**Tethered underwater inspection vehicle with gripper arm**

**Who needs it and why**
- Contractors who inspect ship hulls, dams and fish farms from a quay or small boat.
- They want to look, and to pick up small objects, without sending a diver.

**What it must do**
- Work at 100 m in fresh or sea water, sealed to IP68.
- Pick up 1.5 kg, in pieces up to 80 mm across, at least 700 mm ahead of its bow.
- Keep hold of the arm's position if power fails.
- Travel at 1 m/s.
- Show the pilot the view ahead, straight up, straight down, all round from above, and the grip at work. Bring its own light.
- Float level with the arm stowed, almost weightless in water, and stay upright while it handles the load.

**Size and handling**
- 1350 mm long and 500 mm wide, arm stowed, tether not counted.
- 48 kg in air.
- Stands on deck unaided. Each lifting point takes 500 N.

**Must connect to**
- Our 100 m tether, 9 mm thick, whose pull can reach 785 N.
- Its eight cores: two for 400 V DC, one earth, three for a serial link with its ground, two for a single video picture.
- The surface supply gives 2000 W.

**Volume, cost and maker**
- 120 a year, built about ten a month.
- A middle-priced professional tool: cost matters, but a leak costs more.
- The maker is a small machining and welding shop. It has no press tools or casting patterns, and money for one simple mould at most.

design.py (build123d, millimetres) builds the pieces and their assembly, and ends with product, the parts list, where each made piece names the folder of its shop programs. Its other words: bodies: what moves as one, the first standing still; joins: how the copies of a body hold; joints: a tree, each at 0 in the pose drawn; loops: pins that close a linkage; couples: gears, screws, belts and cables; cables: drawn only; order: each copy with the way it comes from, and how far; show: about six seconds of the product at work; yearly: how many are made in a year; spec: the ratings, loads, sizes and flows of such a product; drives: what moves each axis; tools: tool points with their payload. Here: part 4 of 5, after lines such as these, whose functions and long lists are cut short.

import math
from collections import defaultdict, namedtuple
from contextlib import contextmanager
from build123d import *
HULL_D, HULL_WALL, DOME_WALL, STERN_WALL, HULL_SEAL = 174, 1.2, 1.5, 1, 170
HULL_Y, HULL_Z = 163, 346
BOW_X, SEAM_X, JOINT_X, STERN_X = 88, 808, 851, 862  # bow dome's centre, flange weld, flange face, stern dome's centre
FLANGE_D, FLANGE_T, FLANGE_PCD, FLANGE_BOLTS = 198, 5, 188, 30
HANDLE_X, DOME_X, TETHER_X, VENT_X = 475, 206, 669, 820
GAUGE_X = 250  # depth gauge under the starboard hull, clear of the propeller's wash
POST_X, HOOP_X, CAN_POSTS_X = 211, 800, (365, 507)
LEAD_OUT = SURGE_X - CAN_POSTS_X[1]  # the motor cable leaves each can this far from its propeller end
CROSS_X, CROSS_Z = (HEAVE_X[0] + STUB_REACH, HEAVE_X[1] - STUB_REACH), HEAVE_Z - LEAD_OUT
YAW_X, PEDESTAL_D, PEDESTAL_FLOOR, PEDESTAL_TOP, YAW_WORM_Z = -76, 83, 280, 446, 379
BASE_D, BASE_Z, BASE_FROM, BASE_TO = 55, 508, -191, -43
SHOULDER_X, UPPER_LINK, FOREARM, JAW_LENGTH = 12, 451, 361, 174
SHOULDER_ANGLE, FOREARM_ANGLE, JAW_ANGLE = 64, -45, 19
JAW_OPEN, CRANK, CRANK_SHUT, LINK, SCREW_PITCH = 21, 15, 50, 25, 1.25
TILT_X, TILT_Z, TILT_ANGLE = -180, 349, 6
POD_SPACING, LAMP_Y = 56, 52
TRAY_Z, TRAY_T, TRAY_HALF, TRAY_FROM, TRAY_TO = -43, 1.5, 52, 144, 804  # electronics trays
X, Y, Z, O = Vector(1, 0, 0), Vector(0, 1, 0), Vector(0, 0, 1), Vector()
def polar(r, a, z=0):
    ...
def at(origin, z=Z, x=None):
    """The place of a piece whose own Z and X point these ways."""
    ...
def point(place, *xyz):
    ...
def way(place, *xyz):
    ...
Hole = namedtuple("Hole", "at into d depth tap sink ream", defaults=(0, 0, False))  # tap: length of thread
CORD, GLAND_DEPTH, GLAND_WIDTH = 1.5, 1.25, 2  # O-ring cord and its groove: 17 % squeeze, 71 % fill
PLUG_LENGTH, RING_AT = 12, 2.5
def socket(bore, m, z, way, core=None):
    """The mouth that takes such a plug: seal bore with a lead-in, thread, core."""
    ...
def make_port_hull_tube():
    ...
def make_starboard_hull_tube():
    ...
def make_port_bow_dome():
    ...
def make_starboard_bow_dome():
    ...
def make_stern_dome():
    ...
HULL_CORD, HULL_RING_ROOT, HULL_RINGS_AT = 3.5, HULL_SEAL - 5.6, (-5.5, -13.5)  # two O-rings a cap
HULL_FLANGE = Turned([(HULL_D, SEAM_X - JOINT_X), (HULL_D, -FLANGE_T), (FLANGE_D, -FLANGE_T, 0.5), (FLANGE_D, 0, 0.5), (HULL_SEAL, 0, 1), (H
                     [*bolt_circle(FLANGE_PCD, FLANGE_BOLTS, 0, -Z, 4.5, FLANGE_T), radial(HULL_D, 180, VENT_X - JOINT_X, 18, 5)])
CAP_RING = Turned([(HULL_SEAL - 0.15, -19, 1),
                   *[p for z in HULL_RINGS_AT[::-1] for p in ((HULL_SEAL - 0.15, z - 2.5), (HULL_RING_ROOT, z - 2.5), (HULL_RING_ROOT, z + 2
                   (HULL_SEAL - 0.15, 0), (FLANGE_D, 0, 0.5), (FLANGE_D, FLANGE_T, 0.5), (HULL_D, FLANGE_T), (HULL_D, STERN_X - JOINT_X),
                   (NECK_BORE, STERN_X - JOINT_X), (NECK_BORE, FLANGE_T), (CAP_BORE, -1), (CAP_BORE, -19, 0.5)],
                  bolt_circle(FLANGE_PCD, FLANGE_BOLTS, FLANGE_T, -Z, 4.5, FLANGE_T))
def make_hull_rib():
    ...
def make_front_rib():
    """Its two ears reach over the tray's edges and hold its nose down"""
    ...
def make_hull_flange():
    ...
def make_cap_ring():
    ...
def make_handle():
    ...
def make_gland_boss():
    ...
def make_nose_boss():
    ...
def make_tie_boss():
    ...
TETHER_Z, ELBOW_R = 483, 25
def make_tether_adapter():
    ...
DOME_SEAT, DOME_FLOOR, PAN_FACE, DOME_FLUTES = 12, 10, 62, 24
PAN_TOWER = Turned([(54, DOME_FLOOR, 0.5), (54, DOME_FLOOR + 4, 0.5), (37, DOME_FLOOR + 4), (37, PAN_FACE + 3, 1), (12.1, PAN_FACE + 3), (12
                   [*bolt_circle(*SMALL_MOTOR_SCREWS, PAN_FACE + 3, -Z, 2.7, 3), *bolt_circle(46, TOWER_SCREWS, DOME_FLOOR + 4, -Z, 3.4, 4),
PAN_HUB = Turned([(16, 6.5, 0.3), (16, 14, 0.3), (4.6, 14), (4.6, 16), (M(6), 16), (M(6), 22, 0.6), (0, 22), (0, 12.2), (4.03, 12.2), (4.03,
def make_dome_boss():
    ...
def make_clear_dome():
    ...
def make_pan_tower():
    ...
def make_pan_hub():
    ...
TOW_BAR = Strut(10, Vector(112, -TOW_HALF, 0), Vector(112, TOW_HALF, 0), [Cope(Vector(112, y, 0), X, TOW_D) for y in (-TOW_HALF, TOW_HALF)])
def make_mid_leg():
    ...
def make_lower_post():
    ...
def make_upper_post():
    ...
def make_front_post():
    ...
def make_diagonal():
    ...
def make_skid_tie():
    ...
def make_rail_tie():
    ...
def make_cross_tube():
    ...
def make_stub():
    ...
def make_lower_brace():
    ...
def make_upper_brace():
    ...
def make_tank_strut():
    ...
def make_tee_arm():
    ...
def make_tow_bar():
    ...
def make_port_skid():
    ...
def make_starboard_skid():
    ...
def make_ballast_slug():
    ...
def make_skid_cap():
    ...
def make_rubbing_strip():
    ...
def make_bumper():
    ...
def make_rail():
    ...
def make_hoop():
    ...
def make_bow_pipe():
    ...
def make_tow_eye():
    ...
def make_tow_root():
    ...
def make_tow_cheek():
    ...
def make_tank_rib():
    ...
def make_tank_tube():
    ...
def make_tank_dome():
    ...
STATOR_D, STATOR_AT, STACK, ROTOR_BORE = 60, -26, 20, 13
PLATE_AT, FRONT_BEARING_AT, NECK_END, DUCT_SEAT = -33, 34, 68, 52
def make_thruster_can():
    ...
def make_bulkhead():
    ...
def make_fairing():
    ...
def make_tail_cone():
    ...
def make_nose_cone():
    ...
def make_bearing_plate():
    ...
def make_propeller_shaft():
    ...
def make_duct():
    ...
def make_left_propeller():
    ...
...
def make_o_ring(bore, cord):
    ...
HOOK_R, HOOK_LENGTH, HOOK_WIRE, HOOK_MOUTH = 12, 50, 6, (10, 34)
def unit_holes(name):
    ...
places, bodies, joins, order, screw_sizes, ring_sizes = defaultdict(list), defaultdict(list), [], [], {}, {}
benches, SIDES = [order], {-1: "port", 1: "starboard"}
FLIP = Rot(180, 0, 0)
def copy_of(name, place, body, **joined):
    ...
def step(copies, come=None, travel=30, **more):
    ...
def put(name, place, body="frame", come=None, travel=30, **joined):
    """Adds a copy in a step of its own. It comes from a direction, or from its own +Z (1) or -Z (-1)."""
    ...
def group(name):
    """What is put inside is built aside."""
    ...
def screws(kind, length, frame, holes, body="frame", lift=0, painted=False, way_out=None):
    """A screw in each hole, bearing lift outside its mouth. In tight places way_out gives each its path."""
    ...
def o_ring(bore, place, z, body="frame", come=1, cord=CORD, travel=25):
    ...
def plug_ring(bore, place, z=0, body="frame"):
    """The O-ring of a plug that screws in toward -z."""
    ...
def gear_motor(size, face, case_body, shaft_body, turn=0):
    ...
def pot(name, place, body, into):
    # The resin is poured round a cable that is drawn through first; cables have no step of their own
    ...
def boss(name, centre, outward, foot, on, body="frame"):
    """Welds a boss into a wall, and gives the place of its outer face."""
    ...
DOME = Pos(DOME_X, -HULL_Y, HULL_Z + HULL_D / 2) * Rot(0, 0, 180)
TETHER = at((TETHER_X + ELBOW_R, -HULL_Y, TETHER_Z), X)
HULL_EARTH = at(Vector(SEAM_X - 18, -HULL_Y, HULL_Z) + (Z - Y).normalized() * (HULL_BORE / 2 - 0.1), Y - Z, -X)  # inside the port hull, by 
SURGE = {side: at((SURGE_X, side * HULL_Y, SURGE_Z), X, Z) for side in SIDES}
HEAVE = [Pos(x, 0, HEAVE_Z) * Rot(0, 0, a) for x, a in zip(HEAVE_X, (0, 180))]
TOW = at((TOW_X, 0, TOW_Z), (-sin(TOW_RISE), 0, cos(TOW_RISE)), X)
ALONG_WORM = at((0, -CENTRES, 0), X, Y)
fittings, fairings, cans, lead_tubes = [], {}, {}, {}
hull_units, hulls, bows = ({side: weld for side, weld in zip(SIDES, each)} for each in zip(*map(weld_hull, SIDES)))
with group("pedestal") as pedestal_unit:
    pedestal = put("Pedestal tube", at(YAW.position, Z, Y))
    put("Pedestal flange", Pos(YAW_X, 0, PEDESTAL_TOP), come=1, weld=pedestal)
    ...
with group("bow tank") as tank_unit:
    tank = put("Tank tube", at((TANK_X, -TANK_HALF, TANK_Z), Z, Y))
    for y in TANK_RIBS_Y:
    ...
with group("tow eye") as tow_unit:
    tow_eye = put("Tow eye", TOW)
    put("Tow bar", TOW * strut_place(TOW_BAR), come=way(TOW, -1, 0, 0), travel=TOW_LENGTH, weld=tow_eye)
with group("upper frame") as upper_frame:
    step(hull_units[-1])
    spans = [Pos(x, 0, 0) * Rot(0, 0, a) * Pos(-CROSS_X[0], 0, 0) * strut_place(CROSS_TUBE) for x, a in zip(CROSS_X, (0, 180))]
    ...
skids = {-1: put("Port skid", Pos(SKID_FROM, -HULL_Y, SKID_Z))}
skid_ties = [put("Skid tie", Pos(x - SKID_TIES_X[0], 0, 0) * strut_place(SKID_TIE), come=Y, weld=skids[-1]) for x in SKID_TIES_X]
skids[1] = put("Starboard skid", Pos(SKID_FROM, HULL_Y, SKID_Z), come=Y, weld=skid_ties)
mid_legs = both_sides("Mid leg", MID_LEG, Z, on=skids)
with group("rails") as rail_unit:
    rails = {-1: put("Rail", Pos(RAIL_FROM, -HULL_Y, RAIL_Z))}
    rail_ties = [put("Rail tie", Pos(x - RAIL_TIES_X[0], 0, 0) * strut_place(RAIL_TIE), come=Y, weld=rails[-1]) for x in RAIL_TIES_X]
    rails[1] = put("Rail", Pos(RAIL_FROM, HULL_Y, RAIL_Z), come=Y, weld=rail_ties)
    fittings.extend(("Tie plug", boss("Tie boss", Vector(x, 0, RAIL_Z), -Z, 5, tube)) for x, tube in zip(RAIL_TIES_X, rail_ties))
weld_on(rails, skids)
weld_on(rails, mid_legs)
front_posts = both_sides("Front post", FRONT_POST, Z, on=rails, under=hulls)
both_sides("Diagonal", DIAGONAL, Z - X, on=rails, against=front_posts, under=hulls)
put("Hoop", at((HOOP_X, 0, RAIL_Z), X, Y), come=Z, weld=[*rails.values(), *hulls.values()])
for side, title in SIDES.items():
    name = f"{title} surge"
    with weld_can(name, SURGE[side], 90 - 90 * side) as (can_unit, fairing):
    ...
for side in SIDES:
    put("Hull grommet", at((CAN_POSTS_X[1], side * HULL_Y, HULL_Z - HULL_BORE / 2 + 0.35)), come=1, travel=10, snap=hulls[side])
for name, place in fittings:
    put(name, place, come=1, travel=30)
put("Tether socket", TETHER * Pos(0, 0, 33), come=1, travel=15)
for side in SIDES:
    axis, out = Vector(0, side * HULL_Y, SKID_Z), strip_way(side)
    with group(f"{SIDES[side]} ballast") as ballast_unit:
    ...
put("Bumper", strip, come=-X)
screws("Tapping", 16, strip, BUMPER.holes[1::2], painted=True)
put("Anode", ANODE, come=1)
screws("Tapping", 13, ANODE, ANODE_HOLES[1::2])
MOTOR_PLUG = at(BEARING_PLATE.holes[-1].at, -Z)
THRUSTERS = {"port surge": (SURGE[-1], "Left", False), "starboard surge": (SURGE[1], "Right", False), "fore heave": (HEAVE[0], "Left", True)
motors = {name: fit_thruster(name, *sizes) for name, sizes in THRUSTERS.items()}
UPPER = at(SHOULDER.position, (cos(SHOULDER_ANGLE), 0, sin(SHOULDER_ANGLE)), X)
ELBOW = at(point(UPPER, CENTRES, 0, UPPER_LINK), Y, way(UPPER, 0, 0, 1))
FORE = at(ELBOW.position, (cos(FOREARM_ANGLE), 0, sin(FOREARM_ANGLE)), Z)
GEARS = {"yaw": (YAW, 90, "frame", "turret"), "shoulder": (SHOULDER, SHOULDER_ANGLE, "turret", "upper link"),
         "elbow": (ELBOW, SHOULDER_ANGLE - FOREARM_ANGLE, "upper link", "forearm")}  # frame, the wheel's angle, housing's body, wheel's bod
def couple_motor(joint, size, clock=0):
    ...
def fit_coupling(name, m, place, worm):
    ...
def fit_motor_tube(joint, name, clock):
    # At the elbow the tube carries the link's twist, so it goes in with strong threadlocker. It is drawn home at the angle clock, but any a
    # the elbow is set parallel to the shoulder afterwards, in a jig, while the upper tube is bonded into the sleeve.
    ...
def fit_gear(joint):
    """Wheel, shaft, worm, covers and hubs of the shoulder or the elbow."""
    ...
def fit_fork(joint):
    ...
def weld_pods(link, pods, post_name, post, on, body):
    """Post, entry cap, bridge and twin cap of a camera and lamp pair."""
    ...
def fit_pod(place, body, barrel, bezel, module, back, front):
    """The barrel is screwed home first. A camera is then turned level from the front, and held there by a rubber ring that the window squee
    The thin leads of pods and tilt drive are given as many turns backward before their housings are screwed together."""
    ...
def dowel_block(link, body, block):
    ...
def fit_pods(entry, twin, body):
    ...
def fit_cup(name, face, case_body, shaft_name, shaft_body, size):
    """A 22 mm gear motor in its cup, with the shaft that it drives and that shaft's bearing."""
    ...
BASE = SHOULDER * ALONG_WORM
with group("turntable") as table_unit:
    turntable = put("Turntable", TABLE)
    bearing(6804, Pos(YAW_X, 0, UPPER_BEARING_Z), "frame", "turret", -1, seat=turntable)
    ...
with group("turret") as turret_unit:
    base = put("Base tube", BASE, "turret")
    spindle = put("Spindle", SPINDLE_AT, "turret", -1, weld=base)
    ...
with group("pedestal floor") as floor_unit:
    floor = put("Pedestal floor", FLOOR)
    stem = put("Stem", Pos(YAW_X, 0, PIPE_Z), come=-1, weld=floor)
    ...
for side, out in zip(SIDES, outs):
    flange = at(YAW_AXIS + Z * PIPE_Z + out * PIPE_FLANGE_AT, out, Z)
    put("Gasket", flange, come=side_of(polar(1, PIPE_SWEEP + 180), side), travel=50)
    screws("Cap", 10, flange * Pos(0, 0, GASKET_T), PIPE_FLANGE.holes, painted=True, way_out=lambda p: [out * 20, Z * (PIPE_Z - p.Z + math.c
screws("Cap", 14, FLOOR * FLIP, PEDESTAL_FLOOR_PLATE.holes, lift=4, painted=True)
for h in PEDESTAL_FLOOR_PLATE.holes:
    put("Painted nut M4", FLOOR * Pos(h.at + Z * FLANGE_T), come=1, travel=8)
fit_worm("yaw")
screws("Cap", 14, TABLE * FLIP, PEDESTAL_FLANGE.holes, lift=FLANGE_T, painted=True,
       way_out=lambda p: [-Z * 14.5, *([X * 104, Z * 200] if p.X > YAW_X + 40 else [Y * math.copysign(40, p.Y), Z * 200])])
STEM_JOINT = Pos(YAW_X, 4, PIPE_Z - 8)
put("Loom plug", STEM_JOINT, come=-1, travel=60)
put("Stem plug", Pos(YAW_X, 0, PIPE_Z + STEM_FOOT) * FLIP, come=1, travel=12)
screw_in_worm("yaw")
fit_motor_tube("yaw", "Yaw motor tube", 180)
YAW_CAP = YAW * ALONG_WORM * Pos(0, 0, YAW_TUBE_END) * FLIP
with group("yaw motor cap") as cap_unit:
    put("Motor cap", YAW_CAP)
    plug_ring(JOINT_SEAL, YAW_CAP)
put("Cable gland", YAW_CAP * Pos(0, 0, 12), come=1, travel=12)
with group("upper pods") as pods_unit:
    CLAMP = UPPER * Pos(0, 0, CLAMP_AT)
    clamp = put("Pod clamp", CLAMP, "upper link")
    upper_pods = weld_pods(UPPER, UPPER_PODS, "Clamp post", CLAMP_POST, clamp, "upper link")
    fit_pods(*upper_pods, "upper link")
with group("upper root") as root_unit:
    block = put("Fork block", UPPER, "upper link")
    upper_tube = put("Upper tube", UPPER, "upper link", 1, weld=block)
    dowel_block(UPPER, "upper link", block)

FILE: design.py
with group("sleeve") as sleeve_unit:
    sleeve = put("Sleeve", UPPER, "upper link")
    for x in SLEEVE_LEADS:
        pot("Potting", UPPER * Pos(x, 0, SLEEVE_WEB), "upper link", sleeve)
    o_ring(BELL_D, UPPER, SLEEVE_RING, "upper link")
    for h in SLEEVE_BOLTS:
        put("Thread bush", UPPER * at(h.at, -h.into), "upper link", 1, 8)
with group("upper link") as link_unit:
    drum = put("Gear drum", ELBOW, "upper link")
    put("Worm tube", ELBOW * ALONG_WORM, "upper link", -1, 90, weld=drum)
    fit_gear("elbow")
    joins.append([clamp, fit_motor_tube("elbow", "Motor tube", SLEEVE_CLOCK), "clamp"])
    step(pods_unit, way(UPPER, 0, 0, -1), 120)
    screws("Cap", 10, CLAMP, CLAMP_HOLES[::2], "upper link", painted=True)
    put("Link key", ELBOW * ALONG_WORM * Rot(0, 0, SLEEVE_CLOCK), "upper link", way(UPPER, *polar(1, KEYWAY_ANGLE)), 10)
    step(sleeve_unit, way(UPPER, 0, 0, -1), 55)
    for h in SLEEVE_BOLTS:
        put("Dog-point bolt M6x8", UPPER * at(h.at - h.into * BUSH_FLANGE, -h.into), "upper link", 1, 10)
    step(root_unit, way(UPPER, 0, 0, -1), 40)
    joins.append([upper_tube, sleeve, "glue"])  # two-part epoxy, 0.6 MPa under the yaw's peak
    screws("Set", 8, UPPER, SLEEVE_PINS, "upper link", lift=0.75)
step(link_unit, way(UPPER, 0, 0, 1))
fit_fork("shoulder")
# The sleeve's long cable goes through the fork's eye first, for its plug's sake. The other two go bare through the base tube's glands, and get their plugs inside.
with group("shoulder motor") as motor_unit:
    coupled = couple_motor("shoulder", "36")
    put("Motor plate", BASE, "turret", 1)
    screws("Cap", 10, BASE, [h._replace(into=-Z) for h in MOTOR_PLATE.holes[:4]], "turret", lift=4)
    fit_coupling("Large coupling", *coupled)
step(motor_unit, -X, 170)
screws("Cap", 10, BASE, MOTOR_PLATE.holes[4:], "turret")
BASE_JOINTS = {side: BASE * Pos(0, -side * 16.3, BASE_BACK + 6) for side in SIDES}
for place in BASE_JOINTS.values():
    put("Loom plug", place, "turret", -1, 40)
BASE_END = BASE * Pos(0, 0, BASE_BACK) * FLIP
with group("base cap") as cap_unit:
    put("Base cap", BASE_END, "turret")
    plug_ring(52, BASE_END, body="turret")
step(cap_unit, -X, 15)

ROD_PIN = point(FORE, 0, 0, FOREARM - rod_pin(JAW_ANGLE))
JAWS = {side: FORE * at((0, 0, FOREARM), X * side, Z) * Rot(0, 0, JAW_ANGLE) for side in SIDES}
CRANK_PINS = {side: point(jaw, *polar(CRANK, 180 + CRANK_SHUT)) for side, jaw in JAWS.items()}
ROD, jaws = at(ROD_PIN, way(FORE, 0, 0, 1), way(FORE, 1, 0, 0)), {}
with group("jaws") as jaws_unit:
    for side, jaw in JAWS.items():
        jaws[side] = put("Jaw", jaw, f"{SIDES[side]} jaw", None if side < 0 else 1)
        put("Jaw bush", jaw * Pos(0, 0, 0.5), f"{SIDES[side]} jaw", 1, 10, press=jaws[side])
        put("Dowel 4x8", jaw * Pos(polar(CRANK, 180 + CRANK_SHUT, 0.7)), f"{SIDES[side]} jaw", 1, 10, press=jaws[side])
        put("Jaw link", at(ROD_PIN, way(jaw, 0, 0, 1), CRANK_PINS[side] - ROD_PIN) * Pos(0, 0, JAW_HUB_T + 0.2), f"{SIDES[side]} link", 1, 10)
cup_unit, drive_nut = fit_cup("grip", FORE * Pos(0, 0, GRIP_MOTOR), "forearm", "Drive nut", "grip nut", "22")
with group("gripper") as gripper_unit:
    put("Gripper nose", FORE, "forearm")
    o_ring(ROD_D, FORE, ROD_RING, "forearm", -1, travel=40)
    step(cup_unit, way(FORE, 0, 0, -1), 25)
    rod = put("Push rod", ROD, "push rod", 1, 90)
    step(jaws_unit, way(FORE, 0, 0, 1), 85)
    put("Dowel 4x24", ROD * at((-12, 0, 0), X), "push rod", 1, 30, press=rod)
    for jaw in JAWS.values():
        put("Jaw washer", jaw, "forearm", way(FORE, 0, 0, 1), 25)
    put("Shoulder screw", FORE * at((CHEEK_OUT, 0, FOREARM), X), "forearm", 1, 40)
    put("Lock nut M5", FORE * at((-CHEEK_OUT, 0, FOREARM), -X), "forearm", 1, 12)
    o_ring(GRIP_SEAL - 2 * GLAND_DEPTH, FORE, GRIP_RING, "forearm", -1, travel=95)
with group("gripper can") as can_unit:
    gripper_can = put("Gripper can", FORE, "forearm")
    GRIP_PORT = boss("Gland boss", point(FORE, 0, 0, GRIP_GLAND), way(FORE, 0, -1, 0), 20, gripper_can, "forearm")
    forearm_pods = weld_pods(FORE, FOREARM_PODS, "Forearm post", FOREARM_POST, gripper_can, "forearm")
    put("Cable gland", GRIP_PORT, "forearm", 1, 10)
    step(gripper_unit, way(FORE, 0, 0, 1), 110)
    screws("Set", 8, FORE, GRIPPER_NOSE.holes[1:], "forearm", lift=(GRIP_RIM_D - GRIP_MOUTH) / 2, painted=True)
    fit_pods(*forearm_pods, "forearm")
with group("wrist collar") as collar_unit:
    collar = put("Wrist collar", FORE, "forearm")
    pot("Potting", FORE * Pos(0, 0, COLLAR_SPIGOT), "forearm", collar)
    o_ring(GRIP_D, FORE, COLLAR_RING, "forearm")
with group("forearm") as forearm_unit:
    block = put("Fork block", FORE, "forearm")
    put("Forearm tube", FORE, "forearm", 1, weld=block)
    dowel_block(FORE, "forearm", block)
step(forearm_unit, way(FORE, 0, 0, 1))
fit_fork("elbow")
# The sleeve's long cable is drawn through the elbow's fork and out of the forearm, plugged to the collar's tail, and drawn back as the collar goes in.
WRIST_JOINT = FORE * Pos(0, 0, BLOCK_FROM + 4)
put("Wrist plug", WRIST_JOINT, "forearm", 1, 120)
step(collar_unit, way(FORE, 0, 0, 1), 55)
screws("Button", 6, FORE, FOREARM_TUBE.holes[:-1], "forearm", painted=True)
screws("Tapping", 6.5, FORE, [FLUSH_HOLE._replace(d=3)], "forearm", painted=True)
step(can_unit, way(FORE, 0, 0, 1), 30)
screws("Set", 6, FORE, WRIST_COLLAR.holes[-3:], "forearm", lift=(GRIP_GROOVE - 58) / 2 + 6)

# The bow head
TILT_FIXED = at((TILT_X, 0, TILT_Z), Y, X)
TILT = TILT_FIXED * Rot(0, 0, 180 + TILT_ANGLE)
NECK = at(TILT.position, way(TILT, 1, 0, 0), Y)
cup_unit, _ = fit_cup("tilt", TILT_FIXED * Pos(0, 0, TILT_MOTOR), "bow head", "Tilt shaft", "frame", "22E")
with group("tilt drive") as drive_unit:
    put("Drive cap", TILT, "bow head")
    o_ring(12, TILT, 52.5, "bow head")
    step(cup_unit, -Y, 30)
    plug_ring(43, TILT, BARREL_HALF, "bow head")
with group("trunnion cap") as trunnion_unit:
    put("Trunnion cap", TILT * FLIP, "bow head")
    o_ring(18, TILT * FLIP, 51, "bow head")
    plug_ring(43, TILT * FLIP, BARREL_HALF, "bow head")
BRACKETS = {side: at((TILT_X, side * BRACKET_AT, TILT_Z), Y * side) for side in SIDES}
TRUNNION_PORT = BRACKETS[-1] * Pos(0, 0, TRUNNION_TO - BRACKET_AT)
with group("port bracket") as bracket_unit:
    put("Trunnion", TILT_FIXED * FLIP, come=1, travel=20, weld=put("Port bracket", BRACKETS[-1]))
    put("Trunnion washer", BRACKETS[-1] * FLIP, come=1, travel=15)
    put("Cable gland", TRUNNION_PORT, come=1, travel=10)
with group("bow head") as head_unit:
    barrel = put("Tilt barrel", TILT, "bow head")
    neck = put("Camera neck", NECK, "bow head", 1, weld=barrel)
    lamps = [NECK * Rot(0, 0, a) * Pos(LAMP_Y, 0, LAMP_BACK) * Rot(0, 0, 180) for a in (0, 180)]
    for lamp in lamps:
        bridge = put("Lamp bridge", lamp * Pos(LAMP_Y, 0, BRIDGE_AT) * Rot(0, 0, 180), "bow head", way(lamp, -1, 0, 0), weld=neck)
        put("Pod cap", lamp, "bow head", way(lamp, -1, 0, 0), weld=bridge)
    step(drive_unit, Y, 95)
    step(trunnion_unit, -Y, 15)
    fit_pod(NECK * Pos(0, 0, CAMERA_STUB), "bow head", "Camera body", "Camera bezel", "Pod camera", 0, BOW_CAMERA)
    for lamp in lamps:
        fit_pod(lamp, "bow head", "Lamp body", "Lamp bezel", "Pod lamp", POD_CAP_LENGTH, BOW_LAMP)
    step(bracket_unit, -Y, 15)
    put("Starboard bracket", BRACKETS[1], come=1, travel=10)
    put("Large washer M4", BRACKETS[1] * Pos(0, 0, FORK_T), come=1, travel=5)
    screws("Button", 8, BRACKETS[1], [Hole(Z * FORK_T, -Z, 4, 0)], lift=1, painted=True)
step(head_unit, -X)
for bracket in BRACKETS.values():
    screws("Button", 8, bracket, [Hole(Vector(x, y, FORK_T - BRACKET.step), -Z, d, 0) for x, y, d in BRACKET.holes], painted=True)

# The dome camera
PAN = DOME * Pos(0, 0, PAN_FACE)
with group("pan drive") as pan_unit:
    motors["pan"] = gear_motor("22E", PAN, "frame", "dome camera")
    put("Pan tower", DOME, come=1, travel=70)
    screws("Cap", 6, DOME, PAN_TOWER.holes[:4])
    put("Pan hub", PAN, "dome camera", 1)
    screws("Set", 6, PAN, PAN_HUB.holes, "dome camera", lift=-0.5)
    put("Dome camera", PAN * Pos(0, 0, 14), "dome camera", 1)
step(pan_unit, Z, 25)
screws("Cap", 8, DOME, PAN_TOWER.holes[4:7])
o_ring(66 - 2 * GLAND_DEPTH, DOME, DOME_SEAT + RING_AT, travel=90)
put("Clear dome", DOME, come=1, travel=90)


# Trays and stern caps. Each tray is loaded on the bench, wired as it slides in, and screwed fast before its cap goes on.
def earth_lugs(place, *turns):
    for k, turn in enumerate(turns):
        put("Earth lug", place * Pos(0, 0, k * LUG_T) * Rot(0, 0, turn), come=1, travel=12)
    for name, z in (("Spring washer M4", 0), ("Nut M4", 0.9)):
        put(name, place * Pos(0, 0, len(turns) * LUG_T + z), come=1, travel=12)


earth_lugs(HULL_EARTH * Pos(0, 0, STUD_FOOT), 0, 180)
TRAYS, loaded = {side: Pos(0, side * HULL_Y, HULL_Z + TRAY_Z) for side in SIDES}, defaultdict(list)
for side, shelf in TRAYS.items():
    with group(f"{SIDES[side]} tray") as tray_unit:
        sheet = put("Power tray" if side < 0 else "Control tray", shelf)
        if side < 0:
            EARTH = shelf * Pos(*EARTH_STUD, 0) * Rot(0, 0, 180)
            put("Earth stud", EARTH * Pos(0, 0, -TRAY_T), come=-1, travel=14, press=sheet)
            earth_lugs(EARTH, 0)
        for name, x, y in LOADS[side]:
            spot = shelf * Pos(x, y, 0)
            if name in BOARDS:
                step([copy_of("Standoff", spot * Pos(u, v, -TRAY_T), "frame", press=sheet) for u, v in board_holes(name)], -Z, 10)
                spot *= Pos(0, 0, STANDOFF - TRAY_T)
            put(name, spot, come=1, travel=45)
            loaded[name].append(spot)
            if name in BOARDS:
                screws("Button", 6, spot, [Hole(Vector(u, v, BOARD_T), -Z, 3, 0) for u, v in board_holes(name)])
            else:
                screws("Button", 6, spot, unit_holes(name), lift=TRAY_T)
    step(tray_unit, X, JOINT_X - TRAY_FROM + 10)
    screws("Button", 6, shelf, [Hole(Vector(TRAY_TO, y, TRAY_SCREW_Z), -X, 4, 0) for y in TRAY_SCREWS])
for side in SIDES:
    axis = Vector(0, side * HULL_Y, HULL_Z)
    cap = at(axis + X * JOINT_X, X, Z)
    with group(f"{SIDES[side]} stern cap") as cap_unit:
        stern = put("Stern dome", at(axis + X * STERN_X, X))
        put("Cap ring", cap, come=-1, weld=stern)
        for z in HULL_RINGS_AT:
            o_ring(HULL_RING_ROOT, cap, z, come=-1, cord=HULL_CORD)
    step(cap_unit, X)
    screws("Cap", 14, cap, CAP_RING.holes, painted=True)
    for h in HULL_FLANGE.holes[:FLANGE_BOLTS]:
        step([copy_of("Painted nut M4", cap * at(h.at - Z * FLANGE_T, -Z, Z.cross(h.at)), "frame")], path=[[-8, 0, 0], list(way(cap, *h.at) * 15)])

# The tether
put("Tether plug", TETHER * Pos(0, 0, 33), come=1, travel=15)
HOOK = TOW * at((TOW_BAR.start.X, -8, 0), -Y, -Z) * Pos(HOOK_R - (HOOK_WIRE + TOW_BAR.d) / 2, 0, 0)
# The gate's wire is sprung in two eyes of the hook
step([copy_of("Snap hook", HOOK, "frame", linked="Tow bar-1"), copy_of("Hook gate", HOOK, "frame", stake="Snap hook-1")], path=[list(way(HOOK, -1, 0, 0) * 26), list(way(HOOK, 0, 1, 0) * 20.5), list(way(HOOK, -1, 0, 0) * 80)])
CLIP = at((1033, -16, 322), (0.5, 0, 0.87), (0.87, -0.5, -0.5))
put("Cable clip", CLIP, come=-1)

# Supply rails
#   400 V DC, 5 A: from the surface through the tether. The console's stop button and its insulation monitor open its contactor, which cuts every drive.
#   The tether's eight cores: two for 400 V, earth, the RS-485 pair with its ground, and the video pair.
#   Its earth core goes to a bare stud welded inside the port hull, and a strap from there to a stud of the power tray.
#   48 V, 40 A: tether converter to the fuse block; a 15 A way for each thruster driver and a 7.5 A way for the service converter.
#   24 V, 10 A: service converter to the control board and both motor boards.
#   12 V, 1 A: a regulator on the control board, for the cameras and the video switch.
#   5 V, 1 A: a regulator on each board, for its logic, encoders and sensors. On the control board a diode and two reservoirs keep both regulators up while a lamp's fuse blows.
# Loads, drivers and cables
#   Four thruster motors, 14 A peak, with Hall sensors: a thruster driver each; 7 mm cables inside the posts and cross tubes. The control board keeps their sum under 32 A.
#   Yaw, shoulder and elbow motors, with encoders: the motor board, which limits the shoulder to 1.6 A and the others to 1 A; yaw through the starboard nose, the others through the arm loom.
#   Gripper motor, and tilt and pan motors with encoders: the small motor board, whose bridges limit each to 0.35 A, so that the gripper may stall; through the arm loom, the port nose and the dome's boss.
#   Four lamps, 0.85 A each, and four cameras: switches on the control board, with a quick 1.5 A fuse in each lamp's feed and 1 A in the cameras', and the video switch; through the arm loom, the port nose and the dome's boss.
#   The water cools the lamps, which are switched on only below the surface.
#   Two fans on the tether converter, fed by it, drive the port hull's air over all its fins and along 0.45 m2 of cold shell: 180 W at full thrust leave the air 22 K over the water, and the fins 30 K more.
#   Compass, depth gauge and two leak probes: inputs of the control board.
#   The worms lock themselves, so there are no brakes. The arm's encoders are absolute over all its travel; for tilt and pan, the board senses the supply failing and saves their counts on its reservoir.
# Where a cable turns out of a tube's mouth it wears a braided sleeve
cables, WORLD, SHEATH, LOOM, TAGS = [], Location(), "#e8b800 rubber", "black rubber", MOTORS["22"].d / 4


def cable(d, finish, *runs):
    """Each run is a body, a place, and the points there that the cable goes through."""
    route = [(body, point(place, *p)) for body, place, *points in runs for p in points]
    spots = [p for _, p in route]
    heads = [(b - a).normalized() for a, b in zip(spots, spots[1:])]
    ways = [(a + b).normalized() for a, b in zip(heads[:1] + heads, heads + heads[-1:])]
    cables.append({"d": d, "finish": finish, "through": [[body, list(p), list(w)] for (body, p), w in zip(route, ways)]})


def fixed(*points, place=WORLD):
    return "frame", place, *points


def through(place, outside, inside=12):
    """Points on a gland's axis, from inside the wall outward."""
    return place, (0, 0, -inside), (0, 0, 0), (0, 0, outside - 4), (0, 0, outside)


def back(run):
    return *run[:2], *run[:1:-1]


def terminal(name, end, y=0, k=0, rise=25):
    """The last stretch down onto a unit's terminal strip."""
    x, high = end * (UNITS[name].length / 2 - 6), UNITS[name].height
    return fixed((x, y, high + rise), (x, y, high + 3), (x, y, high), place=loaded[name][k])


def socket(name, plug, k=0, rise=25):
    """The last stretch down into a socket on a board."""
    end, y = PLUGS[name][plug]
    return fixed(*[(end * (BOARDS[name][0] / 2 - PLUG_INSET), y, BOARD_T + z) for z in (rise + 8, 10, 1)], place=loaded[name][k])


def in_hull(side, *points):
    return fixed(*[(x, -side * y, z) for x, y, z in points], place=Pos(0, side * HULL_Y, HULL_Z))


def across(x, dx=0, dz=0):
    """From the port hull to the starboard one, inside a cross tube."""
    return fixed(*[(x + dx, y, CROSS_Z + dz + up) for y, up in ((-128, 22), (-98, 1), (-80, 0), (80, 0), (98, 1), (128, 22))])


def into_can(can):
    """Through the grommet and once round the can, so that the tail cone comes out far enough to be unplugged."""
    loop = (46, 0, 0), (34, 0, 0), (22, 7, -3), (6, 22, -8), (-17, 20, -12), (-27, -2, -12), (-14, -22, -12), (6, -17, -12), (3, -1, -11), (-13, 0, -9)
    return fixed(*[(x, y, z - LEAD_OUT) for x, y, z in loop], *[point(Pos(0, 0, PLATE_AT) * MOTOR_PLUG, 0, 0, MOTOR_PLUG_LENGTH + z) for z in (5, 0)], place=can)


def down_post(side, way_in):
    """Under the tray from ahead (-1) or astern (1), and down the post."""
    return in_hull(side, *[(CAN_POSTS_X[1] + way_in * x, 0, z) for x, z in ((26, -56), (7, -62), (0, -78), (0, -92))])


def to_module(body, pod, front, *points):
    return body, pod, *points, (0, 0, front - WEB_DEPTH - 8), (0, 0, front - WEB_DEPTH)


def two_leads(spread, *runs):
    """A red and a black lead, which part over their last stretch."""
    body, place, *points = runs[-1]
    for s, finish in ((1, "red rubber"), (-1, LOOM)):
        cable(1.2, finish, *runs[:-1], (body, place, *points[:-2], *(Vector(p) + X * s * spread for p in points[-2:])))


def to_lug(place):
    return fixed((LUG_END + 9, 0, 14), (LUG_END + 5, 0, 4), (LUG_END, 0, LUG_TUBE / 2), place=place)


def wire_pods(body, entry, twin):
    two_leads(1.5, (body, entry, (0, 0, -4), (3, 0, 3.5), (12, 0, BRIDGE_AT)), to_module(body, twin, ARM_POD, (12, 0, BRIDGE_AT), (3, 0, 10), (0, 0, 20)))
    two_leads(1.5, to_module(body, entry, ARM_POD, (0, 0, -4)))


def motor_end(joint, size):
    return motor_back(GEARS[joint][0] * ALONG_WORM * Pos(0, 0, MOTOR_FACES[MOTORS[size].shaft]), size)


def motor_back(face, size):
    """The place of a motor's plug or tags, z pointing away from it."""
    m = MOTORS[size]
    return face * Pos(0, 0, -m.gear - m.can - m.encoder - 4) * FLIP


cable(9, SHEATH, fixed((0, 0, 93), (0, 0, 105), (0, 0, 112), place=TETHER),
      fixed((836, -146, 472), (836, -100, 446), (780, -68, 436), (690, -60, 437), (630, -58, 405), (650, -57, 360), (780, -56, 345), (852, -55, 330), (905, -56, 312), (955, -48, 292)),
      fixed((-5, 0, -22), (-5, 0, -4), (-5, 0, 4), place=CLIP), fixed((1036, -24, 352)), fixed((HOOK_LENGTH, 0, 7), (HOOK_LENGTH, 0, -7), place=HOOK), fixed((1066, 6, 402), (1083, -6, 404), (1076, -22, 370)),
      fixed((5, 0, 4), (5, 0, -4), (5, 0, -22), place=CLIP), fixed((1004, -26, 274), (990, -28, 250)))
FROM_TETHER = fixed((0, 0, 21), (0, 0, 4), place=TETHER), fixed((TETHER_X + 7, -HULL_Y, TETHER_Z - 7), (TETHER_X, -HULL_Y, TETHER_Z - ELBOW_R), (TETHER_X, -HULL_Y, 420))
cable(6, LOOM, *FROM_TETHER, in_hull(-1, (688, 0, 56), (724, 0, 50)), terminal("Tether converter", 1, rise=32))
TO_HULL_STUD, TO_STRAP, TO_TRAY_STUD = map(to_lug, places["Earth lug"])
cable(3, "green rubber", *FROM_TETHER, in_hull(-1, (695, -18, 60), (735, -40, 54)), TO_HULL_STUD)  # protective earth
cable(3, "green rubber", back(TO_STRAP), in_hull(-1, (800, -18, 22), (758, 24, -4)), TO_TRAY_STUD)
cable(8, "red rubber", back(terminal("Tether converter", -1, -25, rise=20)), in_hull(-1, (516, -25, 40)), terminal("Fuse block", 1, -25, rise=30))
for k in range(4):
    y = LOADS[-1][k + 1][2]
    cable(4, "red rubber", back(terminal("Fuse block", -1, y * (1.3 if k < 2 else 0.8), rise=14)), *[in_hull(-1, (400, y * 1.3, 18))] * (k < 2), terminal("Thruster driver", 1, 0, k, 18))
cable(4, "red rubber", back(terminal("Fuse block", -1, rise=14)), in_hull(-1, (400, 0, 14), (290, 0, 14)), terminal("Service converter", 1, rise=18))

cable(5, "red rubber", back(terminal("Service converter", -1, 15, rise=16)), across(CROSS_X[0], -5, -3), socket("Motor board", "supply", 0, 34))
cable(5, "red rubber", back(socket("Motor board", "supply", 0)), in_hull(1, (260, -20, 8)), socket("Small motor board", "supply"))
cable(5, "red rubber", back(socket("Small motor board", "supply")), in_hull(1, (345, -22, 10), (500, -30, 10)), socket("Control board", "supply"))

# Thrusters
cable(7, LOOM, back(terminal("Thruster driver", -1, 0, 2)), in_hull(-1, (335, -40, 18), (190, -36, 12), (148, -22, -8), (134, -12, -40), (156, -4, -60), (200, 0, -59), (450, 0, -58)),
      down_post(-1, -1), into_can(SURGE[-1]))
cable(7, LOOM, back(terminal("Thruster driver", -1, 0, 3)), in_hull(-1, (400, 38, 32), (550, 52, 24), (738, 52, 22)), across(CROSS_X[1], -4, 3)[:-1],
      in_hull(1, (776, 63, -38), (772, 58, -55), (764, 42, -63), (750, 22, -61), (725, 12, -60), (600, 6, -58)), down_post(1, 1), into_can(SURGE[1]))
for can, x, k, path in ((HEAVE[0], CROSS_X[0], 0, [(250, -20, 34), (215, 10, 22)]), (HEAVE[1], CROSS_X[1], 1, [(320, 26, 44), (550, 47, 40), (740, 46, 38)])):
    out = 1 if x > can.position.X else -1
    cable(7, LOOM, back(terminal("Thruster driver", -1, 0, k)), in_hull(-1, *path), fixed((x + out * 4, -128, CROSS_Z + 16), (x + out * 4, -92, CROSS_Z - 3), (x + out * 4, -28, CROSS_Z - 3), (x - out * 3, -6, CROSS_Z), (x - out * 18, 0, CROSS_Z)),
          into_can(can))
for can, *_ in THRUSTERS.values():  # the windings' and Hall sensors' tails, soldered to the plug
    cable(2.5, LOOM, fixed((-23, 2, PLATE_AT - 0.5), (-24.5, 2, STATOR_AT - 4), place=can))

# Signals between the hulls and on the control tray
TO_AFT_CROSS = in_hull(-1, (695, 14, 56), (735, 24, 48), (768, 34, 18))
cable(4, LOOM, *FROM_TETHER, TO_AFT_CROSS, across(CROSS_X[1], 2, 5), in_hull(1, (740, 20, 16), (690, 10, 14)), socket("Control board", "tether"))
cable(3, LOOM, *FROM_TETHER, TO_AFT_CROSS, across(CROSS_X[1], 6, 0), in_hull(1, (778, 16, 12)), terminal("Video switch", 1, rise=22))  # up to the surface
SIGNALS = across(CROSS_X[1], -3, -5)
for k in range(4):
    cable(2, LOOM, back(terminal("Thruster driver", 1, 12, k, 10)), in_hull(-1, (LOADS[-1][k + 1][1] + 50, 8, 4), (520, 56, 10), (750, 56, 8)), SIGNALS[:3])
cable(3, LOOM, SIGNALS, in_hull(1, (740, 12, 10), (690, -8, 10)), socket("Control board", "thrusters"))
cable(2, LOOM, back(terminal("Leak probe", -1, 0, 0, 12)), across(CROSS_X[1], 3, -5), in_hull(1, (740, 4, 10)), socket("Control board", "leaks", rise=30))
for name, k, plug_name in (("Leak probe", 1, "leaks"), ("Video switch", 0, "video")):
    cable(2, LOOM, back(terminal(name, -1, 0, k, 22)), socket("Control board", plug_name, rise=36))
cable(2, LOOM, back(terminal("Compass", 1, rise=12)), socket("Control board", "compass", rise=16))
MOTOR_BOARDS = "Motor board", "Small motor board"
for k, name in enumerate(MOTOR_BOARDS):
    cable(3, LOOM, back(socket(name, "bus", rise=16)), in_hull(1, (430, 32, 0), (500, 30, 0)), socket("Control board", f"bus {k + 1}", rise=16))
cable(2, LOOM, in_hull(1, *[(GAUGE_X, y, z) for y, z in ((0, -HULL_D / 2), (-3, -80), (-38, -70), (-62, -48), (-62, -22))], (266, -56, 2), (450, -52, 14), (636, -44, 16)), socket("Control board", "depth", rise=22))
for d, run in [*((d, socket(name, plug_name, rise=30)) for name in MOTOR_BOARDS for d, plug_name in ((4, "motors"), (3, "encoders"))),
               (4, socket("Control board", "loom", rise=30)), (4, terminal("Video switch", -1, 8, rise=30))]:  # all meet in the loom that goes forward
    cable(d, LOOM, back(run), in_hull(1, (point(*run[1:2], *run[2]).X - 30, 0, 36), (150, 0, 30)))

# Yaw motor, bow head and dome
*noses, LOOM_NOSE = (place for name, place in fittings if name == "Penetrator")
NOSES = dict(zip(SIDES, noses))
cable(CABLE_D, SHEATH, in_hull(1, (150, 0, 30), (110, -8, 8)), ("frame", *through(NOSES[1], PENETRATOR_LENGTH + 4, 16)), fixed((-42, 262, 292), (-52, 272, 335), (-44, 264, 370)),
      back(("frame", *through(YAW_CAP * Pos(0, 0, 12), GLAND_LENGTH + 4))), fixed((0, 0, 4), (0, 0, 0), place=motor_end("yaw", "28")))
cable(CABLE_D, LOOM, in_hull(1, (150, 0, 30), (175, 12, 24)), back(across(CROSS_X[0], -2, 5)), in_hull(-1, (170, 14, 22), (140, 0, 24)))
cable(CABLE_D, SHEATH, in_hull(-1, (140, 0, 24), (100, 0, 6)), ("frame", *through(NOSES[-1], PENETRATOR_LENGTH + 4, 16)), fixed((-93, -94, 342), (-138, -106, 332), (-170, -112, 339)),
      back(("frame", *through(TRUNNION_PORT, GLAND_LENGTH + 4, 16))))
cable(3, LOOM, ("bow head", motor_back(TILT * Pos(0, 0, TILT_MOTOR), "22E"), (0, 0, 3.5), (0, 0, 1.5), (0, 0, 0)))
TO_NECK = "bow head", TILT, (0, 0, -43.5), (9, 0, -42.5), (14, 0, -37), (16, 0, -28), (16, 0, -8)
cable(3, LOOM, TO_NECK, to_module("bow head", NECK * Pos(0, 0, CAMERA_STUB), BOW_CAMERA, (0, 0, -26)))
for lamp in lamps:
    two_leads(1.5, TO_NECK, to_module("bow head", lamp, BOW_LAMP, (LAMP_Y, 0, -7), (42, 0, 3), (34, 0, 3.3), (14, 0, BRIDGE_AT), (3, 0, 11)))
cable(3, LOOM, in_hull(-1, (140, 0, 24), (DOME_X - 8, 2, 50)), fixed((0, 0, 12), (0, 0, 0), place=motor_back(PAN, "22E")))
# The dome camera's lead lies in a loose coil between tower and dome, which closes and opens as the camera pans
COIL_R, COIL_TURNS, COIL_FROM = 22.5, 4, 26
PAN_COIL = [polar(COIL_R, a, COIL_FROM + (PAN_FACE - COIL_FROM) * a / (360 * COIL_TURNS)) for a in range(60, 360 * COIL_TURNS + 1, 60)]
cable(2.5, LOOM, in_hull(-1, (140, 0, 24), (DOME_X - 10, 0, 50)),
      fixed((9, 0, -10), (10.5, 0, -1), (14, 0, 2), (19, 0, 3.5), (22, 0, 9), (22, 0, 20), *PAN_COIL, *[polar(COIL_R, 60 * k, PAN_FACE + 6 * k) for k in (1, 2, 3)], place=DOME),
      ("dome camera", PAN, (-17, 0, 22), (-12, 0, 23)))

# The arm loom: starboard nose, stem, spindle and base tube, then outside from fork to fork. From the stem's gland on, its sheath is stripped:
# the cores twist half a turn each way in the spindle, and lie side by side round the shoulder's motor. They part beside its encoder.
# No cable is potted at both ends: plugs in the stem, the base tube and the forearm let turret, upper link and gripper come off one by one.
SPLICE, CORES, BESIDE_MOTOR, SPINDLE_IN = (-17, 0, BASE_BACK + 20), 2.4, (MOTORS["36"].d + BASE_BORE) / 4, YAW_X - SHOULDER_X
cable(CABLE_D, SHEATH, in_hull(1, (150, 0, 30), (100, 14, 4)), ("frame", *through(LOOM_NOSE, PENETRATOR_LENGTH + 4, 16)), fixed((31, 17, 261), (4, 2, 254)), back(("frame", *through(STEM_GLAND, GLAND_LENGTH + 4, 10))))
for x in (-CORES / 2, CORES / 2):
    cable(CORES, LOOM, fixed((0, 0, -10), (-3, x, -14), place=STEM_GLAND), fixed((x, -11, 30), (x, -11.5, 4), (x, -10.5, -6), (x, -5.5, -11), (x, -0.5, -6), (x, 0, 0), place=STEM_JOINT))
cable(5, LOOM, fixed((0, 0, LOOM_PLUG[1]), (0, -0.5, LOOM_PLUG[1] + 6), place=STEM_JOINT), fixed((YAW_X, 0, PEDESTAL_FLOOR - 8), (YAW_X, 0, PEDESTAL_FLOOR)),
      ("turret", WORLD, (YAW_X, 0, PEDESTAL_TOP), (YAW_X, 0, BASE_Z - BASE_D / 2)))
for y in (-CORES, 0, CORES):
    cable(CORES, LOOM, ("turret", BASE, (-BASE_D / 2, y / 2, SPINDLE_IN), (-BESIDE_MOTOR - 1.5, y, SPINDLE_IN - 2.5), (-BESIDE_MOTOR, y, SPINDLE_IN - 10), (-BESIDE_MOTOR, y, -168), SPLICE))
cable(3, LOOM, ("turret", BASE, SPLICE, (-15, 0, BASE_BACK + 10)), ("turret", motor_end("shoulder", "36"), (-8, 0, 3), (-2, 0, 2.5), (0, 0, 0)))
UPPER_ENTRY, FORE_ENTRY = (entry * Pos(0, 0, -POD_NECK) * FLIP for entry, _ in (upper_pods, forearm_pods))
for side, gland, (_, x) in zip(SIDES, ports[len(BASE_PLUGS):], BASE_GLANDS):
    cable(CORES, LOOM, ("turret", BASE, SPLICE, (-16, -side * 7, BASE_BACK + 11)), ("turret", BASE_JOINTS[side], (-8, side * 2, -1), (-3, 0, -1.5), (0, 0, 0)))
    for up in (-CORES / 2, CORES / 2):
        cable(CORES, LOOM, ("turret", BASE_JOINTS[side], (up, -side * 2.5, LOOM_PLUG[1] - 1)),
              ("turret", BASE, *[(up, -side * (BESIDE_MOTOR + out), x - SHOULDER_X - behind) for out, behind in ((0, 60), (0, 10), (1.5, 2.5), (5.5, 0))]))
    inside = [("turret", *through(gland, GLAND_LENGTH + 4, 8))]
    if side < 0:
        cable(CABLE_D, SHEATH, *inside, ("turret", WORLD, (-94, -82, 495), (-73, -86, 472), (-33, -76, 482), (4, -60, 526)),
              ("upper link", UPPER, (-3, -48, 58), (-3.5, -30, 76), (-3.5, -17, 80), (-4, -3, 92), (-4.5, 0, BLOCK_FROM), (-4.5, 0, BLOCK_TO), (-6, 0, SLEEVE_WEB - 5), (-6, 0, SLEEVE_WEB + 15), (0, 0, 245)))
    else:
        cable(CABLE_D, SHEATH, *inside, ("turret", WORLD, (-92, 104, 520), (-48, 158, 606)), ("upper link", UPPER, (-92, 160, 185), (-116, 116, 290), (-104, 64, 346)),
              back(("upper link", *through(UPPER_ENTRY, PENETRATOR_LENGTH + 4, 18))))  # it bows out to starboard, so that it is still slack with the upper link level
cable(3, LOOM, ("upper link", UPPER, (0, 0, 245)), ("upper link", motor_end("elbow", "28"), (0, 0, 4), (0, 0, 0)))
cable(CABLE_D, SHEATH, ("upper link", UPPER, (0, 0, 245), (6, 0, SLEEVE_WEB + 15), (6, 0, SLEEVE_WEB - 5), (4.5, 0, BLOCK_TO), (4.5, 0, BLOCK_FROM), (4, -3, 92), (3.5, -17, 80), (4, -32, 74), (14, -52, 56), (50, -60, 61), (105, -60, 112), (130, -60, 190), (110, -55, 276)),
      ("forearm", FORE, (-63, 52, 76), (-16, 46, 70), (0, 30, 76), (0, 17, 80), (0, 3, 92), (0, 0, BLOCK_FROM)), ("forearm", WRIST_JOINT, (0, 0, 0)))
cable(CABLE_D, LOOM, ("forearm", WRIST_JOINT, (0, 0, WRIST_PLUG[1])), ("forearm", FORE, (0, 0, COLLAR_SPIGOT), (0, 0, 209)))
two_leads(TAGS, ("forearm", FORE, (0, 0, 209)), ("forearm", motor_back(FORE * Pos(0, 0, GRIP_MOTOR), "22"), (0, 0, 2), (0, 0, 0)))
cable(0.5, LOOM, ("forearm", FORE, (0, 0, 209), (0, -7, 213.5), (0, -11.2, 216.5), (0, -11.3, 220), (0, -11.3, 232), (0, -16, 250), (0, -19, GRIP_GLAND)))  # a flat cable, past the motor
cable(CABLE_D, SHEATH, ("forearm", *through(GRIP_PORT, GLAND_LENGTH + 4, 11)), ("forearm", FORE, (14, -74, 260), (44, -66, 232), (73, -50, 195), (94, -32, 170)),
      back(("forearm", *through(FORE_ENTRY, PENETRATOR_LENGTH + 4, 18))))
wire_pods("upper link", *upper_pods)
wire_pods("forearm", *forearm_pods)


if __name__ == "__main__":
    assembly = Compound(children=[
        *[place * piece for piece in [make_port_hull_tube()] for place in places["Port hull tube"]],  # Port hull tube
        *[place * piece for piece in [make_starboard_hull_tube()] for place in places["Starboard hull tube"]],  # Starboard hull tube
        *[place * piece for piece in [make_port_bow_dome()] for place in places["Port bow dome"]],  # Port bow dome
        *[place * piece for piece in [make_starboard_bow_dome()] for place in places["Starboard bow dome"]],  # Starboard bow dome
        *[place * piece for piece in [make_stern_dome()] for place in places["Stern dome"]],  # Stern dome
        *[place * piece for piece in [make_hull_flange()] for place in places["Hull flange"]],  # Hull flange
        *[place * piece for piece in [make_cap_ring()] for place in places["Cap ring"]],  # Cap ring
        *[place * piece for piece in [make_handle()] for place in places["Handle"]],  # Handle
        *[place * piece for piece in [make_mid_leg()] for place in places["Mid leg"]],  # Mid leg
        *[place * piece for piece in [make_lower_post()] for place in places["Lower post"]],  # Lower post
        *[place * piece for piece in [make_upper_post()] for place in places["Upper post"]],  # Upper post
        *[place * piece for piece in [make_front_post()] for place in places["Front post"]],  # Front post
        *[place * piece for piece in [make_diagonal()] for place in places["Diagonal"]],  # Diagonal
        *[place * piece for piece in [make_skid_tie()] for place in places["Skid tie"]],  # Skid tie
        *[place * piece for piece in [make_rail_tie()] for place in places["Rail tie"]],  # Rail tie
        *[place * piece for piece in [make_cross_tube()] for place in places["Cross tube"]],  # Cross tube
        *[place * piece for piece in [make_stub()] for place in places["Stub"]],  # Stub
        *[place * piece for piece in [make_lower_brace()] for place in places["Lower brace"]],  # Lower brace
        *[place * piece for piece in [make_upper_brace()] for place in places["Upper brace"]],  # Upper brace
        *[place * piece for piece in [make_tank_strut()] for place in places["Tank strut"]],  # Tank strut
        *[place * piece for piece in [make_tee_arm()] for place in places["Tee arm"]],  # Tee arm
        *[place * piece for piece in [make_tow_bar()] for place in places["Tow bar"]],  # Tow bar
        *[place * piece for piece in [make_port_skid()] for place in places["Port skid"]],  # Port skid
        *[place * piece for piece in [make_starboard_skid()] for place in places["Starboard skid"]],  # Starboard skid
        *[place * piece for piece in [make_hull_rib()] for place in places["Hull rib"]],  # Hull rib
        *[place * piece for piece in [make_front_rib()] for place in places["Front rib"]],  # Front rib
        *[place * piece for piece in [make_rail()] for place in places["Rail"]],  # Rail
        *[place * piece for piece in [make_hoop()] for place in places["Hoop"]],  # Hoop
        *[place * piece for piece in [make_bow_pipe()] for place in places["Bow pipe"]],  # Bow pipe
        *[place * piece for piece in [make_rubbing_strip()] for place in places["Rubbing strip"]],  # Rubbing strip
        *[place * piece for piece in [make_bulkhead()] for place in places["Bulkhead"]],  # Bulkhead
        *[place * piece for piece in [make_fairing()] for place in places["Fairing"]],  # Fairing
        *[place * piece for piece in [make_tow_eye()] for place in places["Tow eye"]],  # Tow eye
        *[place * piece for piece in [make_tow_root()] for place in places["Tow root"]],  # Tow root
        *[place * piece for piece in [make_tow_cheek()] for place in places["Tow cheek"]],  # Tow cheek
        *[place * piece for piece in [make_tank_tube()] for place in places["Tank tube"]],  # Tank tube
        *[place * piece for piece in [make_tank_rib()] for place in places["Tank rib"]],  # Tank rib
        *[place * piece for piece in [make_tank_dome()] for place in places["Tank dome"]],  # Tank dome
        *[place * piece for piece in [make_guard()] for place in places["Guard"]],  # Guard
        *[place * piece for piece in [make_pedestal_tube()] for place in places["Pedestal tube"]],  # Pedestal tube
        *[place * piece for piece in [make_pedestal_flange()] for place in places["Pedestal flange"]],  # Pedestal flange
        *[place * piece for piece in [make_stem()] for place in places["Stem"]],  # Stem
        *[place * piece for piece in [make_tee_flange()] for place in places["Tee flange"]],  # Tee flange
        *[place * piece for piece in [make_pipe_flange()] for place in places["Pipe flange"]],  # Pipe flange
        *[place * piece for piece in [make_base_nose()] for place in places["Base nose"]],  # Base nose
        *[place * piece for piece in [make_gear_drum()] for place in places["Gear drum"]],  # Gear drum
        *[place * piece for piece in [make_fork_hub()] for place in places["Fork hub"]],  # Fork hub
        *[place * piece for piece in [make_fork_hub()] for place in places["Elbow hub"]],  # Elbow hub
        *[place * piece for piece in [make_fork_plate()] for place in places["Fork plate"]],  # Fork plate
        *[place * piece for piece in [make_fork_block()] for place in places["Fork block"]],  # Fork block
        *[place * piece for piece in [make_upper_tube()] for place in places["Upper tube"]],  # Upper tube
        *[place * piece for piece in [make_forearm_tube()] for place in places["Forearm tube"]],  # Forearm tube
        *[place * piece for piece in [make_pod_bridge()] for place in places["Pod bridge"]],  # Pod bridge
        *[place * piece for piece in [make_lamp_bridge()] for place in places["Lamp bridge"]],  # Lamp bridge
        *[place * piece for piece in [make_forearm_post()] for place in places["Forearm post"]],  # Forearm post
        *[place * piece for piece in [make_clamp_post()] for place in places["Clamp post"]],  # Clamp post
        *[place * piece for piece in [make_pod_clamp()] for place in places["Pod clamp"]],  # Pod clamp
        *[place * piece for piece in [make_port_bracket()] for place in places["Port bracket"]],  # Port bracket
        *[place * piece for piece in [make_starboard_bracket()] for place in places["Starboard bracket"]],  # Starboard bracket
        *[place * piece for piece in [make_ear()] for place in places["Ear"]],  # Ear
        *[place * piece for piece in [make_gland_boss()] for place in places["Gland boss"]],  # Gland boss
        *[place * piece for piece in [make_nose_boss()] for place in places["Nose boss"]],  # Nose boss
        *[place * piece for piece in [make_tie_boss()] for place in places["Tie boss"]],  # Tie boss
        *[place * piece for piece in [make_dome_boss()] for place in places["Dome boss"]],  # Dome boss
        *[place * piece for piece in [make_thruster_can()] for place in places["Thruster can"]],  # Thruster can
        *[place * piece for piece in [make_worm_tube()] for place in places["Worm tube"]],  # Worm tube
        *[place * piece for piece in [make_motor_tube()] for place in places["Motor tube"]],  # Motor tube
        *[place * piece for piece in [make_yaw_motor_tube()] for place in places["Yaw motor tube"]],  # Yaw motor tube
        *[place * piece for piece in [make_trunnion()] for place in places["Trunnion"]],  # Trunnion
        *[place * piece for piece in [make_pedestal_floor()] for place in places["Pedestal floor"]],  # Pedestal floor
        *[place * piece for piece in [make_spindle()] for place in places["Spindle"]],  # Spindle
        *[place * piece for piece in [make_base_tube()] for place in places["Base tube"]],  # Base tube
        *[place * piece for piece in [make_gripper_can()] for place in places["Gripper can"]],  # Gripper can
        *[place * piece for piece in [make_pod_cap()] for place in places["Pod cap"]],  # Pod cap
        *[place * piece for piece in [make_entry_cap()] for place in places["Entry cap"]],  # Entry cap
        *[place * piece for piece in [make_tilt_barrel()] for place in places["Tilt barrel"]],  # Tilt barrel
        *[place * piece for piece in [make_camera_neck()] for place in places["Camera neck"]],  # Camera neck
        *[place * piece for piece in [make_tether_adapter()] for place in places["Tether adapter"]],  # Tether adapter
        *[place * piece for piece in [make_propeller_shaft()] for place in places["Propeller shaft"]],  # Propeller shaft
        *[place * piece for piece in [make_worm()] for place in places["Worm"]],  # Worm
        *[place * piece for piece in [make_small_coupling()] for place in places["Small coupling"]],  # Small coupling
        *[place * piece for piece in [make_large_coupling()] for place in places["Large coupling"]],  # Large coupling
        *[place * piece for piece in [make_coupling_disc()] for place in places["Coupling disc"]],  # Coupling disc
        *[place * piece for piece in [make_wheel_shaft()] for place in places["Wheel shaft"]],  # Wheel shaft
        *[place * piece for piece in [make_push_rod()] for place in places["Push rod"]],  # Push rod
        *[place * piece for piece in [make_jaw()] for place in places["Jaw"]],  # Jaw
        *[place * piece for piece in [make_jaw_link()] for place in places["Jaw link"]],  # Jaw link
        *[place * piece for piece in [make_tilt_shaft()] for place in places["Tilt shaft"]],  # Tilt shaft
        *[place * piece for piece in [make_tray_lug()] for place in places["Tray lug"]],  # Tray lug
        *[place * piece for piece in [make_ballast_slug()] for place in places["Ballast slug"]],  # Ballast slug
        *[place * piece for piece in [make_tail_cone()] for place in places["Tail cone"]],  # Tail cone
        *[place * piece for piece in [make_nose_cone()] for place in places["Nose cone"]],  # Nose cone
        *[place * piece for piece in [make_turntable()] for place in places["Turntable"]],  # Turntable
        *[place * piece for piece in [make_base_cap()] for place in places["Base cap"]],  # Base cap
        *[place * piece for piece in [make_sleeve()] for place in places["Sleeve"]],  # Sleeve
        *[place * piece for piece in [make_bumper()] for place in places["Bumper"]],  # Bumper
        *[place * piece for piece in [make_gear_cover()] for place in places["Gear cover"]],  # Gear cover
        *[place * piece for piece in [make_drive_cap()] for place in places["Drive cap"]],  # Drive cap
        *[place * piece for piece in [make_worm_cap()] for place in places["Worm cap"]],  # Worm cap
        *[place * piece for piece in [make_motor_cap()] for place in places["Motor cap"]],  # Motor cap
        *[place * piece for piece in [make_gripper_nose()] for place in places["Gripper nose"]],  # Gripper nose
        *[place * piece for piece in [make_camera_body()] for place in places["Camera body"]],  # Camera body
        *[place * piece for piece in [make_lamp_body()] for place in places["Lamp body"]],  # Lamp body
        *[place * piece for piece in [make_pod_bezel()] for place in places["Lamp bezel"]],  # Lamp bezel
        *[place * piece for piece in [make_camera_bezel()] for place in places["Camera bezel"]],  # Camera bezel
        *[place * piece for piece in [make_bearing_plate()] for place in places["Bearing plate"]],  # Bearing plate
        *[place * piece for piece in [make_spindle_spacer()] for place in places["Spindle spacer"]],  # Spindle spacer
        *[place * piece for piece in [make_motor_plate()] for place in places["Motor plate"]],  # Motor plate
        *[place * piece for piece in [make_motor_cup()] for place in places["Motor cup"]],  # Motor cup
        *[place * piece for piece in [make_pan_hub()] for place in places["Pan hub"]],  # Pan hub
        *[place * piece for piece in [make_wrist_collar()] for place in places["Wrist collar"]],  # Wrist collar
        *[place * piece for piece in [make_pod_body()] for place in places["Pod body"]],  # Pod body
        *[place * piece for piece in [make_pod_bezel()] for place in places["Pod bezel"]],  # Pod bezel
        *[place * piece for piece in [make_power_tray()] for place in places["Power tray"]],  # Power tray
        *[place * piece for piece in [make_control_tray()] for place in places["Control tray"]],  # Control tray
        *[place * piece for piece in [make_worm_wheel()] for place in places["Worm wheel"]],  # Worm wheel
        *[place * piece for piece in [make_drive_nut()] for place in places["Drive nut"]],  # Drive nut
        *[place * piece for piece in [make_skid_cap()] for place in places["Skid cap"]],  # Skid cap
        *[place * piece for piece in [make_trunnion_cap()] for place in places["Trunnion cap"]],  # Trunnion cap
        *[place * piece for piece in [make_pan_tower()] for place in places["Pan tower"]],  # Pan tower
        *[place * piece for piece in [make_jaw_washer()] for place in places["Jaw washer"]],  # Jaw washer
        *[place * piece for piece in [make_clear_dome()] for place in places["Clear dome"]],  # Clear dome
        *[place * piece for piece in [make_window()] for place in places["Window"]],  # Window
        *[place * piece for piece in [make_duct()] for place in places["Duct"]],  # Duct
        *[place * piece for piece in [make_left_propeller()] for place in places["Left propeller"]],  # Left propeller
        *[place * piece for piece in [make_right_propeller()] for place in places["Right propeller"]],  # Right propeller
        *[place * piece for piece in [make_gasket()] for place in places["Gasket"]],  # Gasket

        *[place * piece for piece in [make_control_board()] for place in places["Control board"]],  # Control board
        *[place * piece for piece in [make_motor_board()] for place in places["Motor board"]],  # Motor board
        *[place * piece for piece in [make_small_motor_board()] for place in places["Small motor board"]],  # Small motor board
        *[place * piece for piece in [make_screw("Button", 3, 8)] for place in places["Painted button screw M3x8"]],  # Painted button screw M3x8
        *[place * piece for piece in [make_screw("Tapping", 2.9, 13)] for place in places["Painted tapping screw 2.9x13"]],  # Painted tapping screw 2.9x13
        *[place * piece for piece in [make_screw("Tapping", 2.9, 16)] for place in places["Painted tapping screw 2.9x16"]],  # Painted tapping screw 2.9x16
        *[place * piece for piece in [make_screw("Tapping", 2.9, 6.5)] for place in places["Painted tapping screw 2.9x6.5"]],  # Painted tapping screw 2.9x6.5
        *[place * piece for piece in [make_screw("Tapping", 2.9, 13)] for place in places["Tapping screw 2.9x13"]],  # Tapping screw 2.9x13
        *[place * piece for piece in [make_screw("Set", 3, 6)] for place in places["Painted set screw M3x6"]],  # Painted set screw M3x6
        *[place * piece for piece in [make_screw("Set", 4, 8)] for place in places["Painted set screw M4x8"]],  # Painted set screw M4x8
        *[place * piece for piece in [make_screw("Cap", 2.5, 8)] for place in places["Cap screw M2.5x8"]],  # Cap screw M2.5x8
        *[place * piece for piece in [make_screw("Button", 3, 6)] for place in places["Painted button screw M3x6"]],  # Painted button screw M3x6
        *[place * piece for piece in [make_screw("Set", 3, 5)] for place in places["Set screw M3x5"]],  # Set screw M3x5
        *[place * piece for piece in [make_screw("Cap", 3, 10)] for place in places["Cap screw M3x10"]],  # Cap screw M3x10
        *[place * piece for piece in [make_screw("Set", 4, 4)] for place in places["Set screw M4x4"]],  # Set screw M4x4
        *[place * piece for piece in [make_screw("Cap", 4, 10)] for place in places["Painted cap screw M4x10"]],  # Painted cap screw M4x10
        *[place * piece for piece in [make_screw("Cap", 4, 14)] for place in places["Painted cap screw M4x14"]],  # Painted cap screw M4x14
        *[place * piece for piece in [make_screw("Cap", 3, 20)] for place in places["Cap screw M3x20"]],  # Cap screw M3x20
        *[place * piece for piece in [make_screw("Cap", 2.5, 6)] for place in places["Cap screw M2.5x6"]],  # Cap screw M2.5x6
        *[place * piece for piece in [make_screw("Set", 6, 8)] for place in places["Set screw M6x8"]],  # Set screw M6x8
        *[place * piece for piece in [make_screw("Button", 4, 8)] for place in places["Painted button screw M4x8"]],  # Painted button screw M4x8
        *[place * piece for piece in [make_screw("Button", 5, 8)] for place in places["Painted button screw M5x8"]],  # Painted button screw M5x8
        *[place * piece for piece in [make_screw("Button", 6, 12)] for place in places["Painted button screw M6x12"]],  # Painted button screw M6x12
        *[place * piece for piece in [make_screw("Set", 3, 3)] for place in places["Set screw M3x3"]],  # Set screw M3x3
        *[place * piece for piece in [make_screw("Set", 4, 6)] for place in places["Set screw M4x6"]],  # Set screw M4x6
        *[place * piece for piece in [make_screw("Set", 3, 6)] for place in places["Set screw M3x6"]],  # Set screw M3x6
        *[place * piece for piece in [make_screw("Cap", 3, 8)] for place in places["Cap screw M3x8"]],  # Cap screw M3x8
        *[place * piece for piece in [make_screw("Button", 4, 6)] for place in places["Button screw M4x6"]],  # Button screw M4x6
        *[place * piece for piece in [make_screw("Button", 3, 6)] for place in places["Button screw M3x6"]],  # Button screw M3x6
        *[place * piece for piece in [make_o_ring(75.5, 1.5)] for place in places["O-ring 75.5x1.5"]],  # O-ring 75.5x1.5
        *[place * piece for piece in [make_o_ring(22.5, 1.5)] for place in places["O-ring 22.5x1.5"]],  # O-ring 22.5x1.5
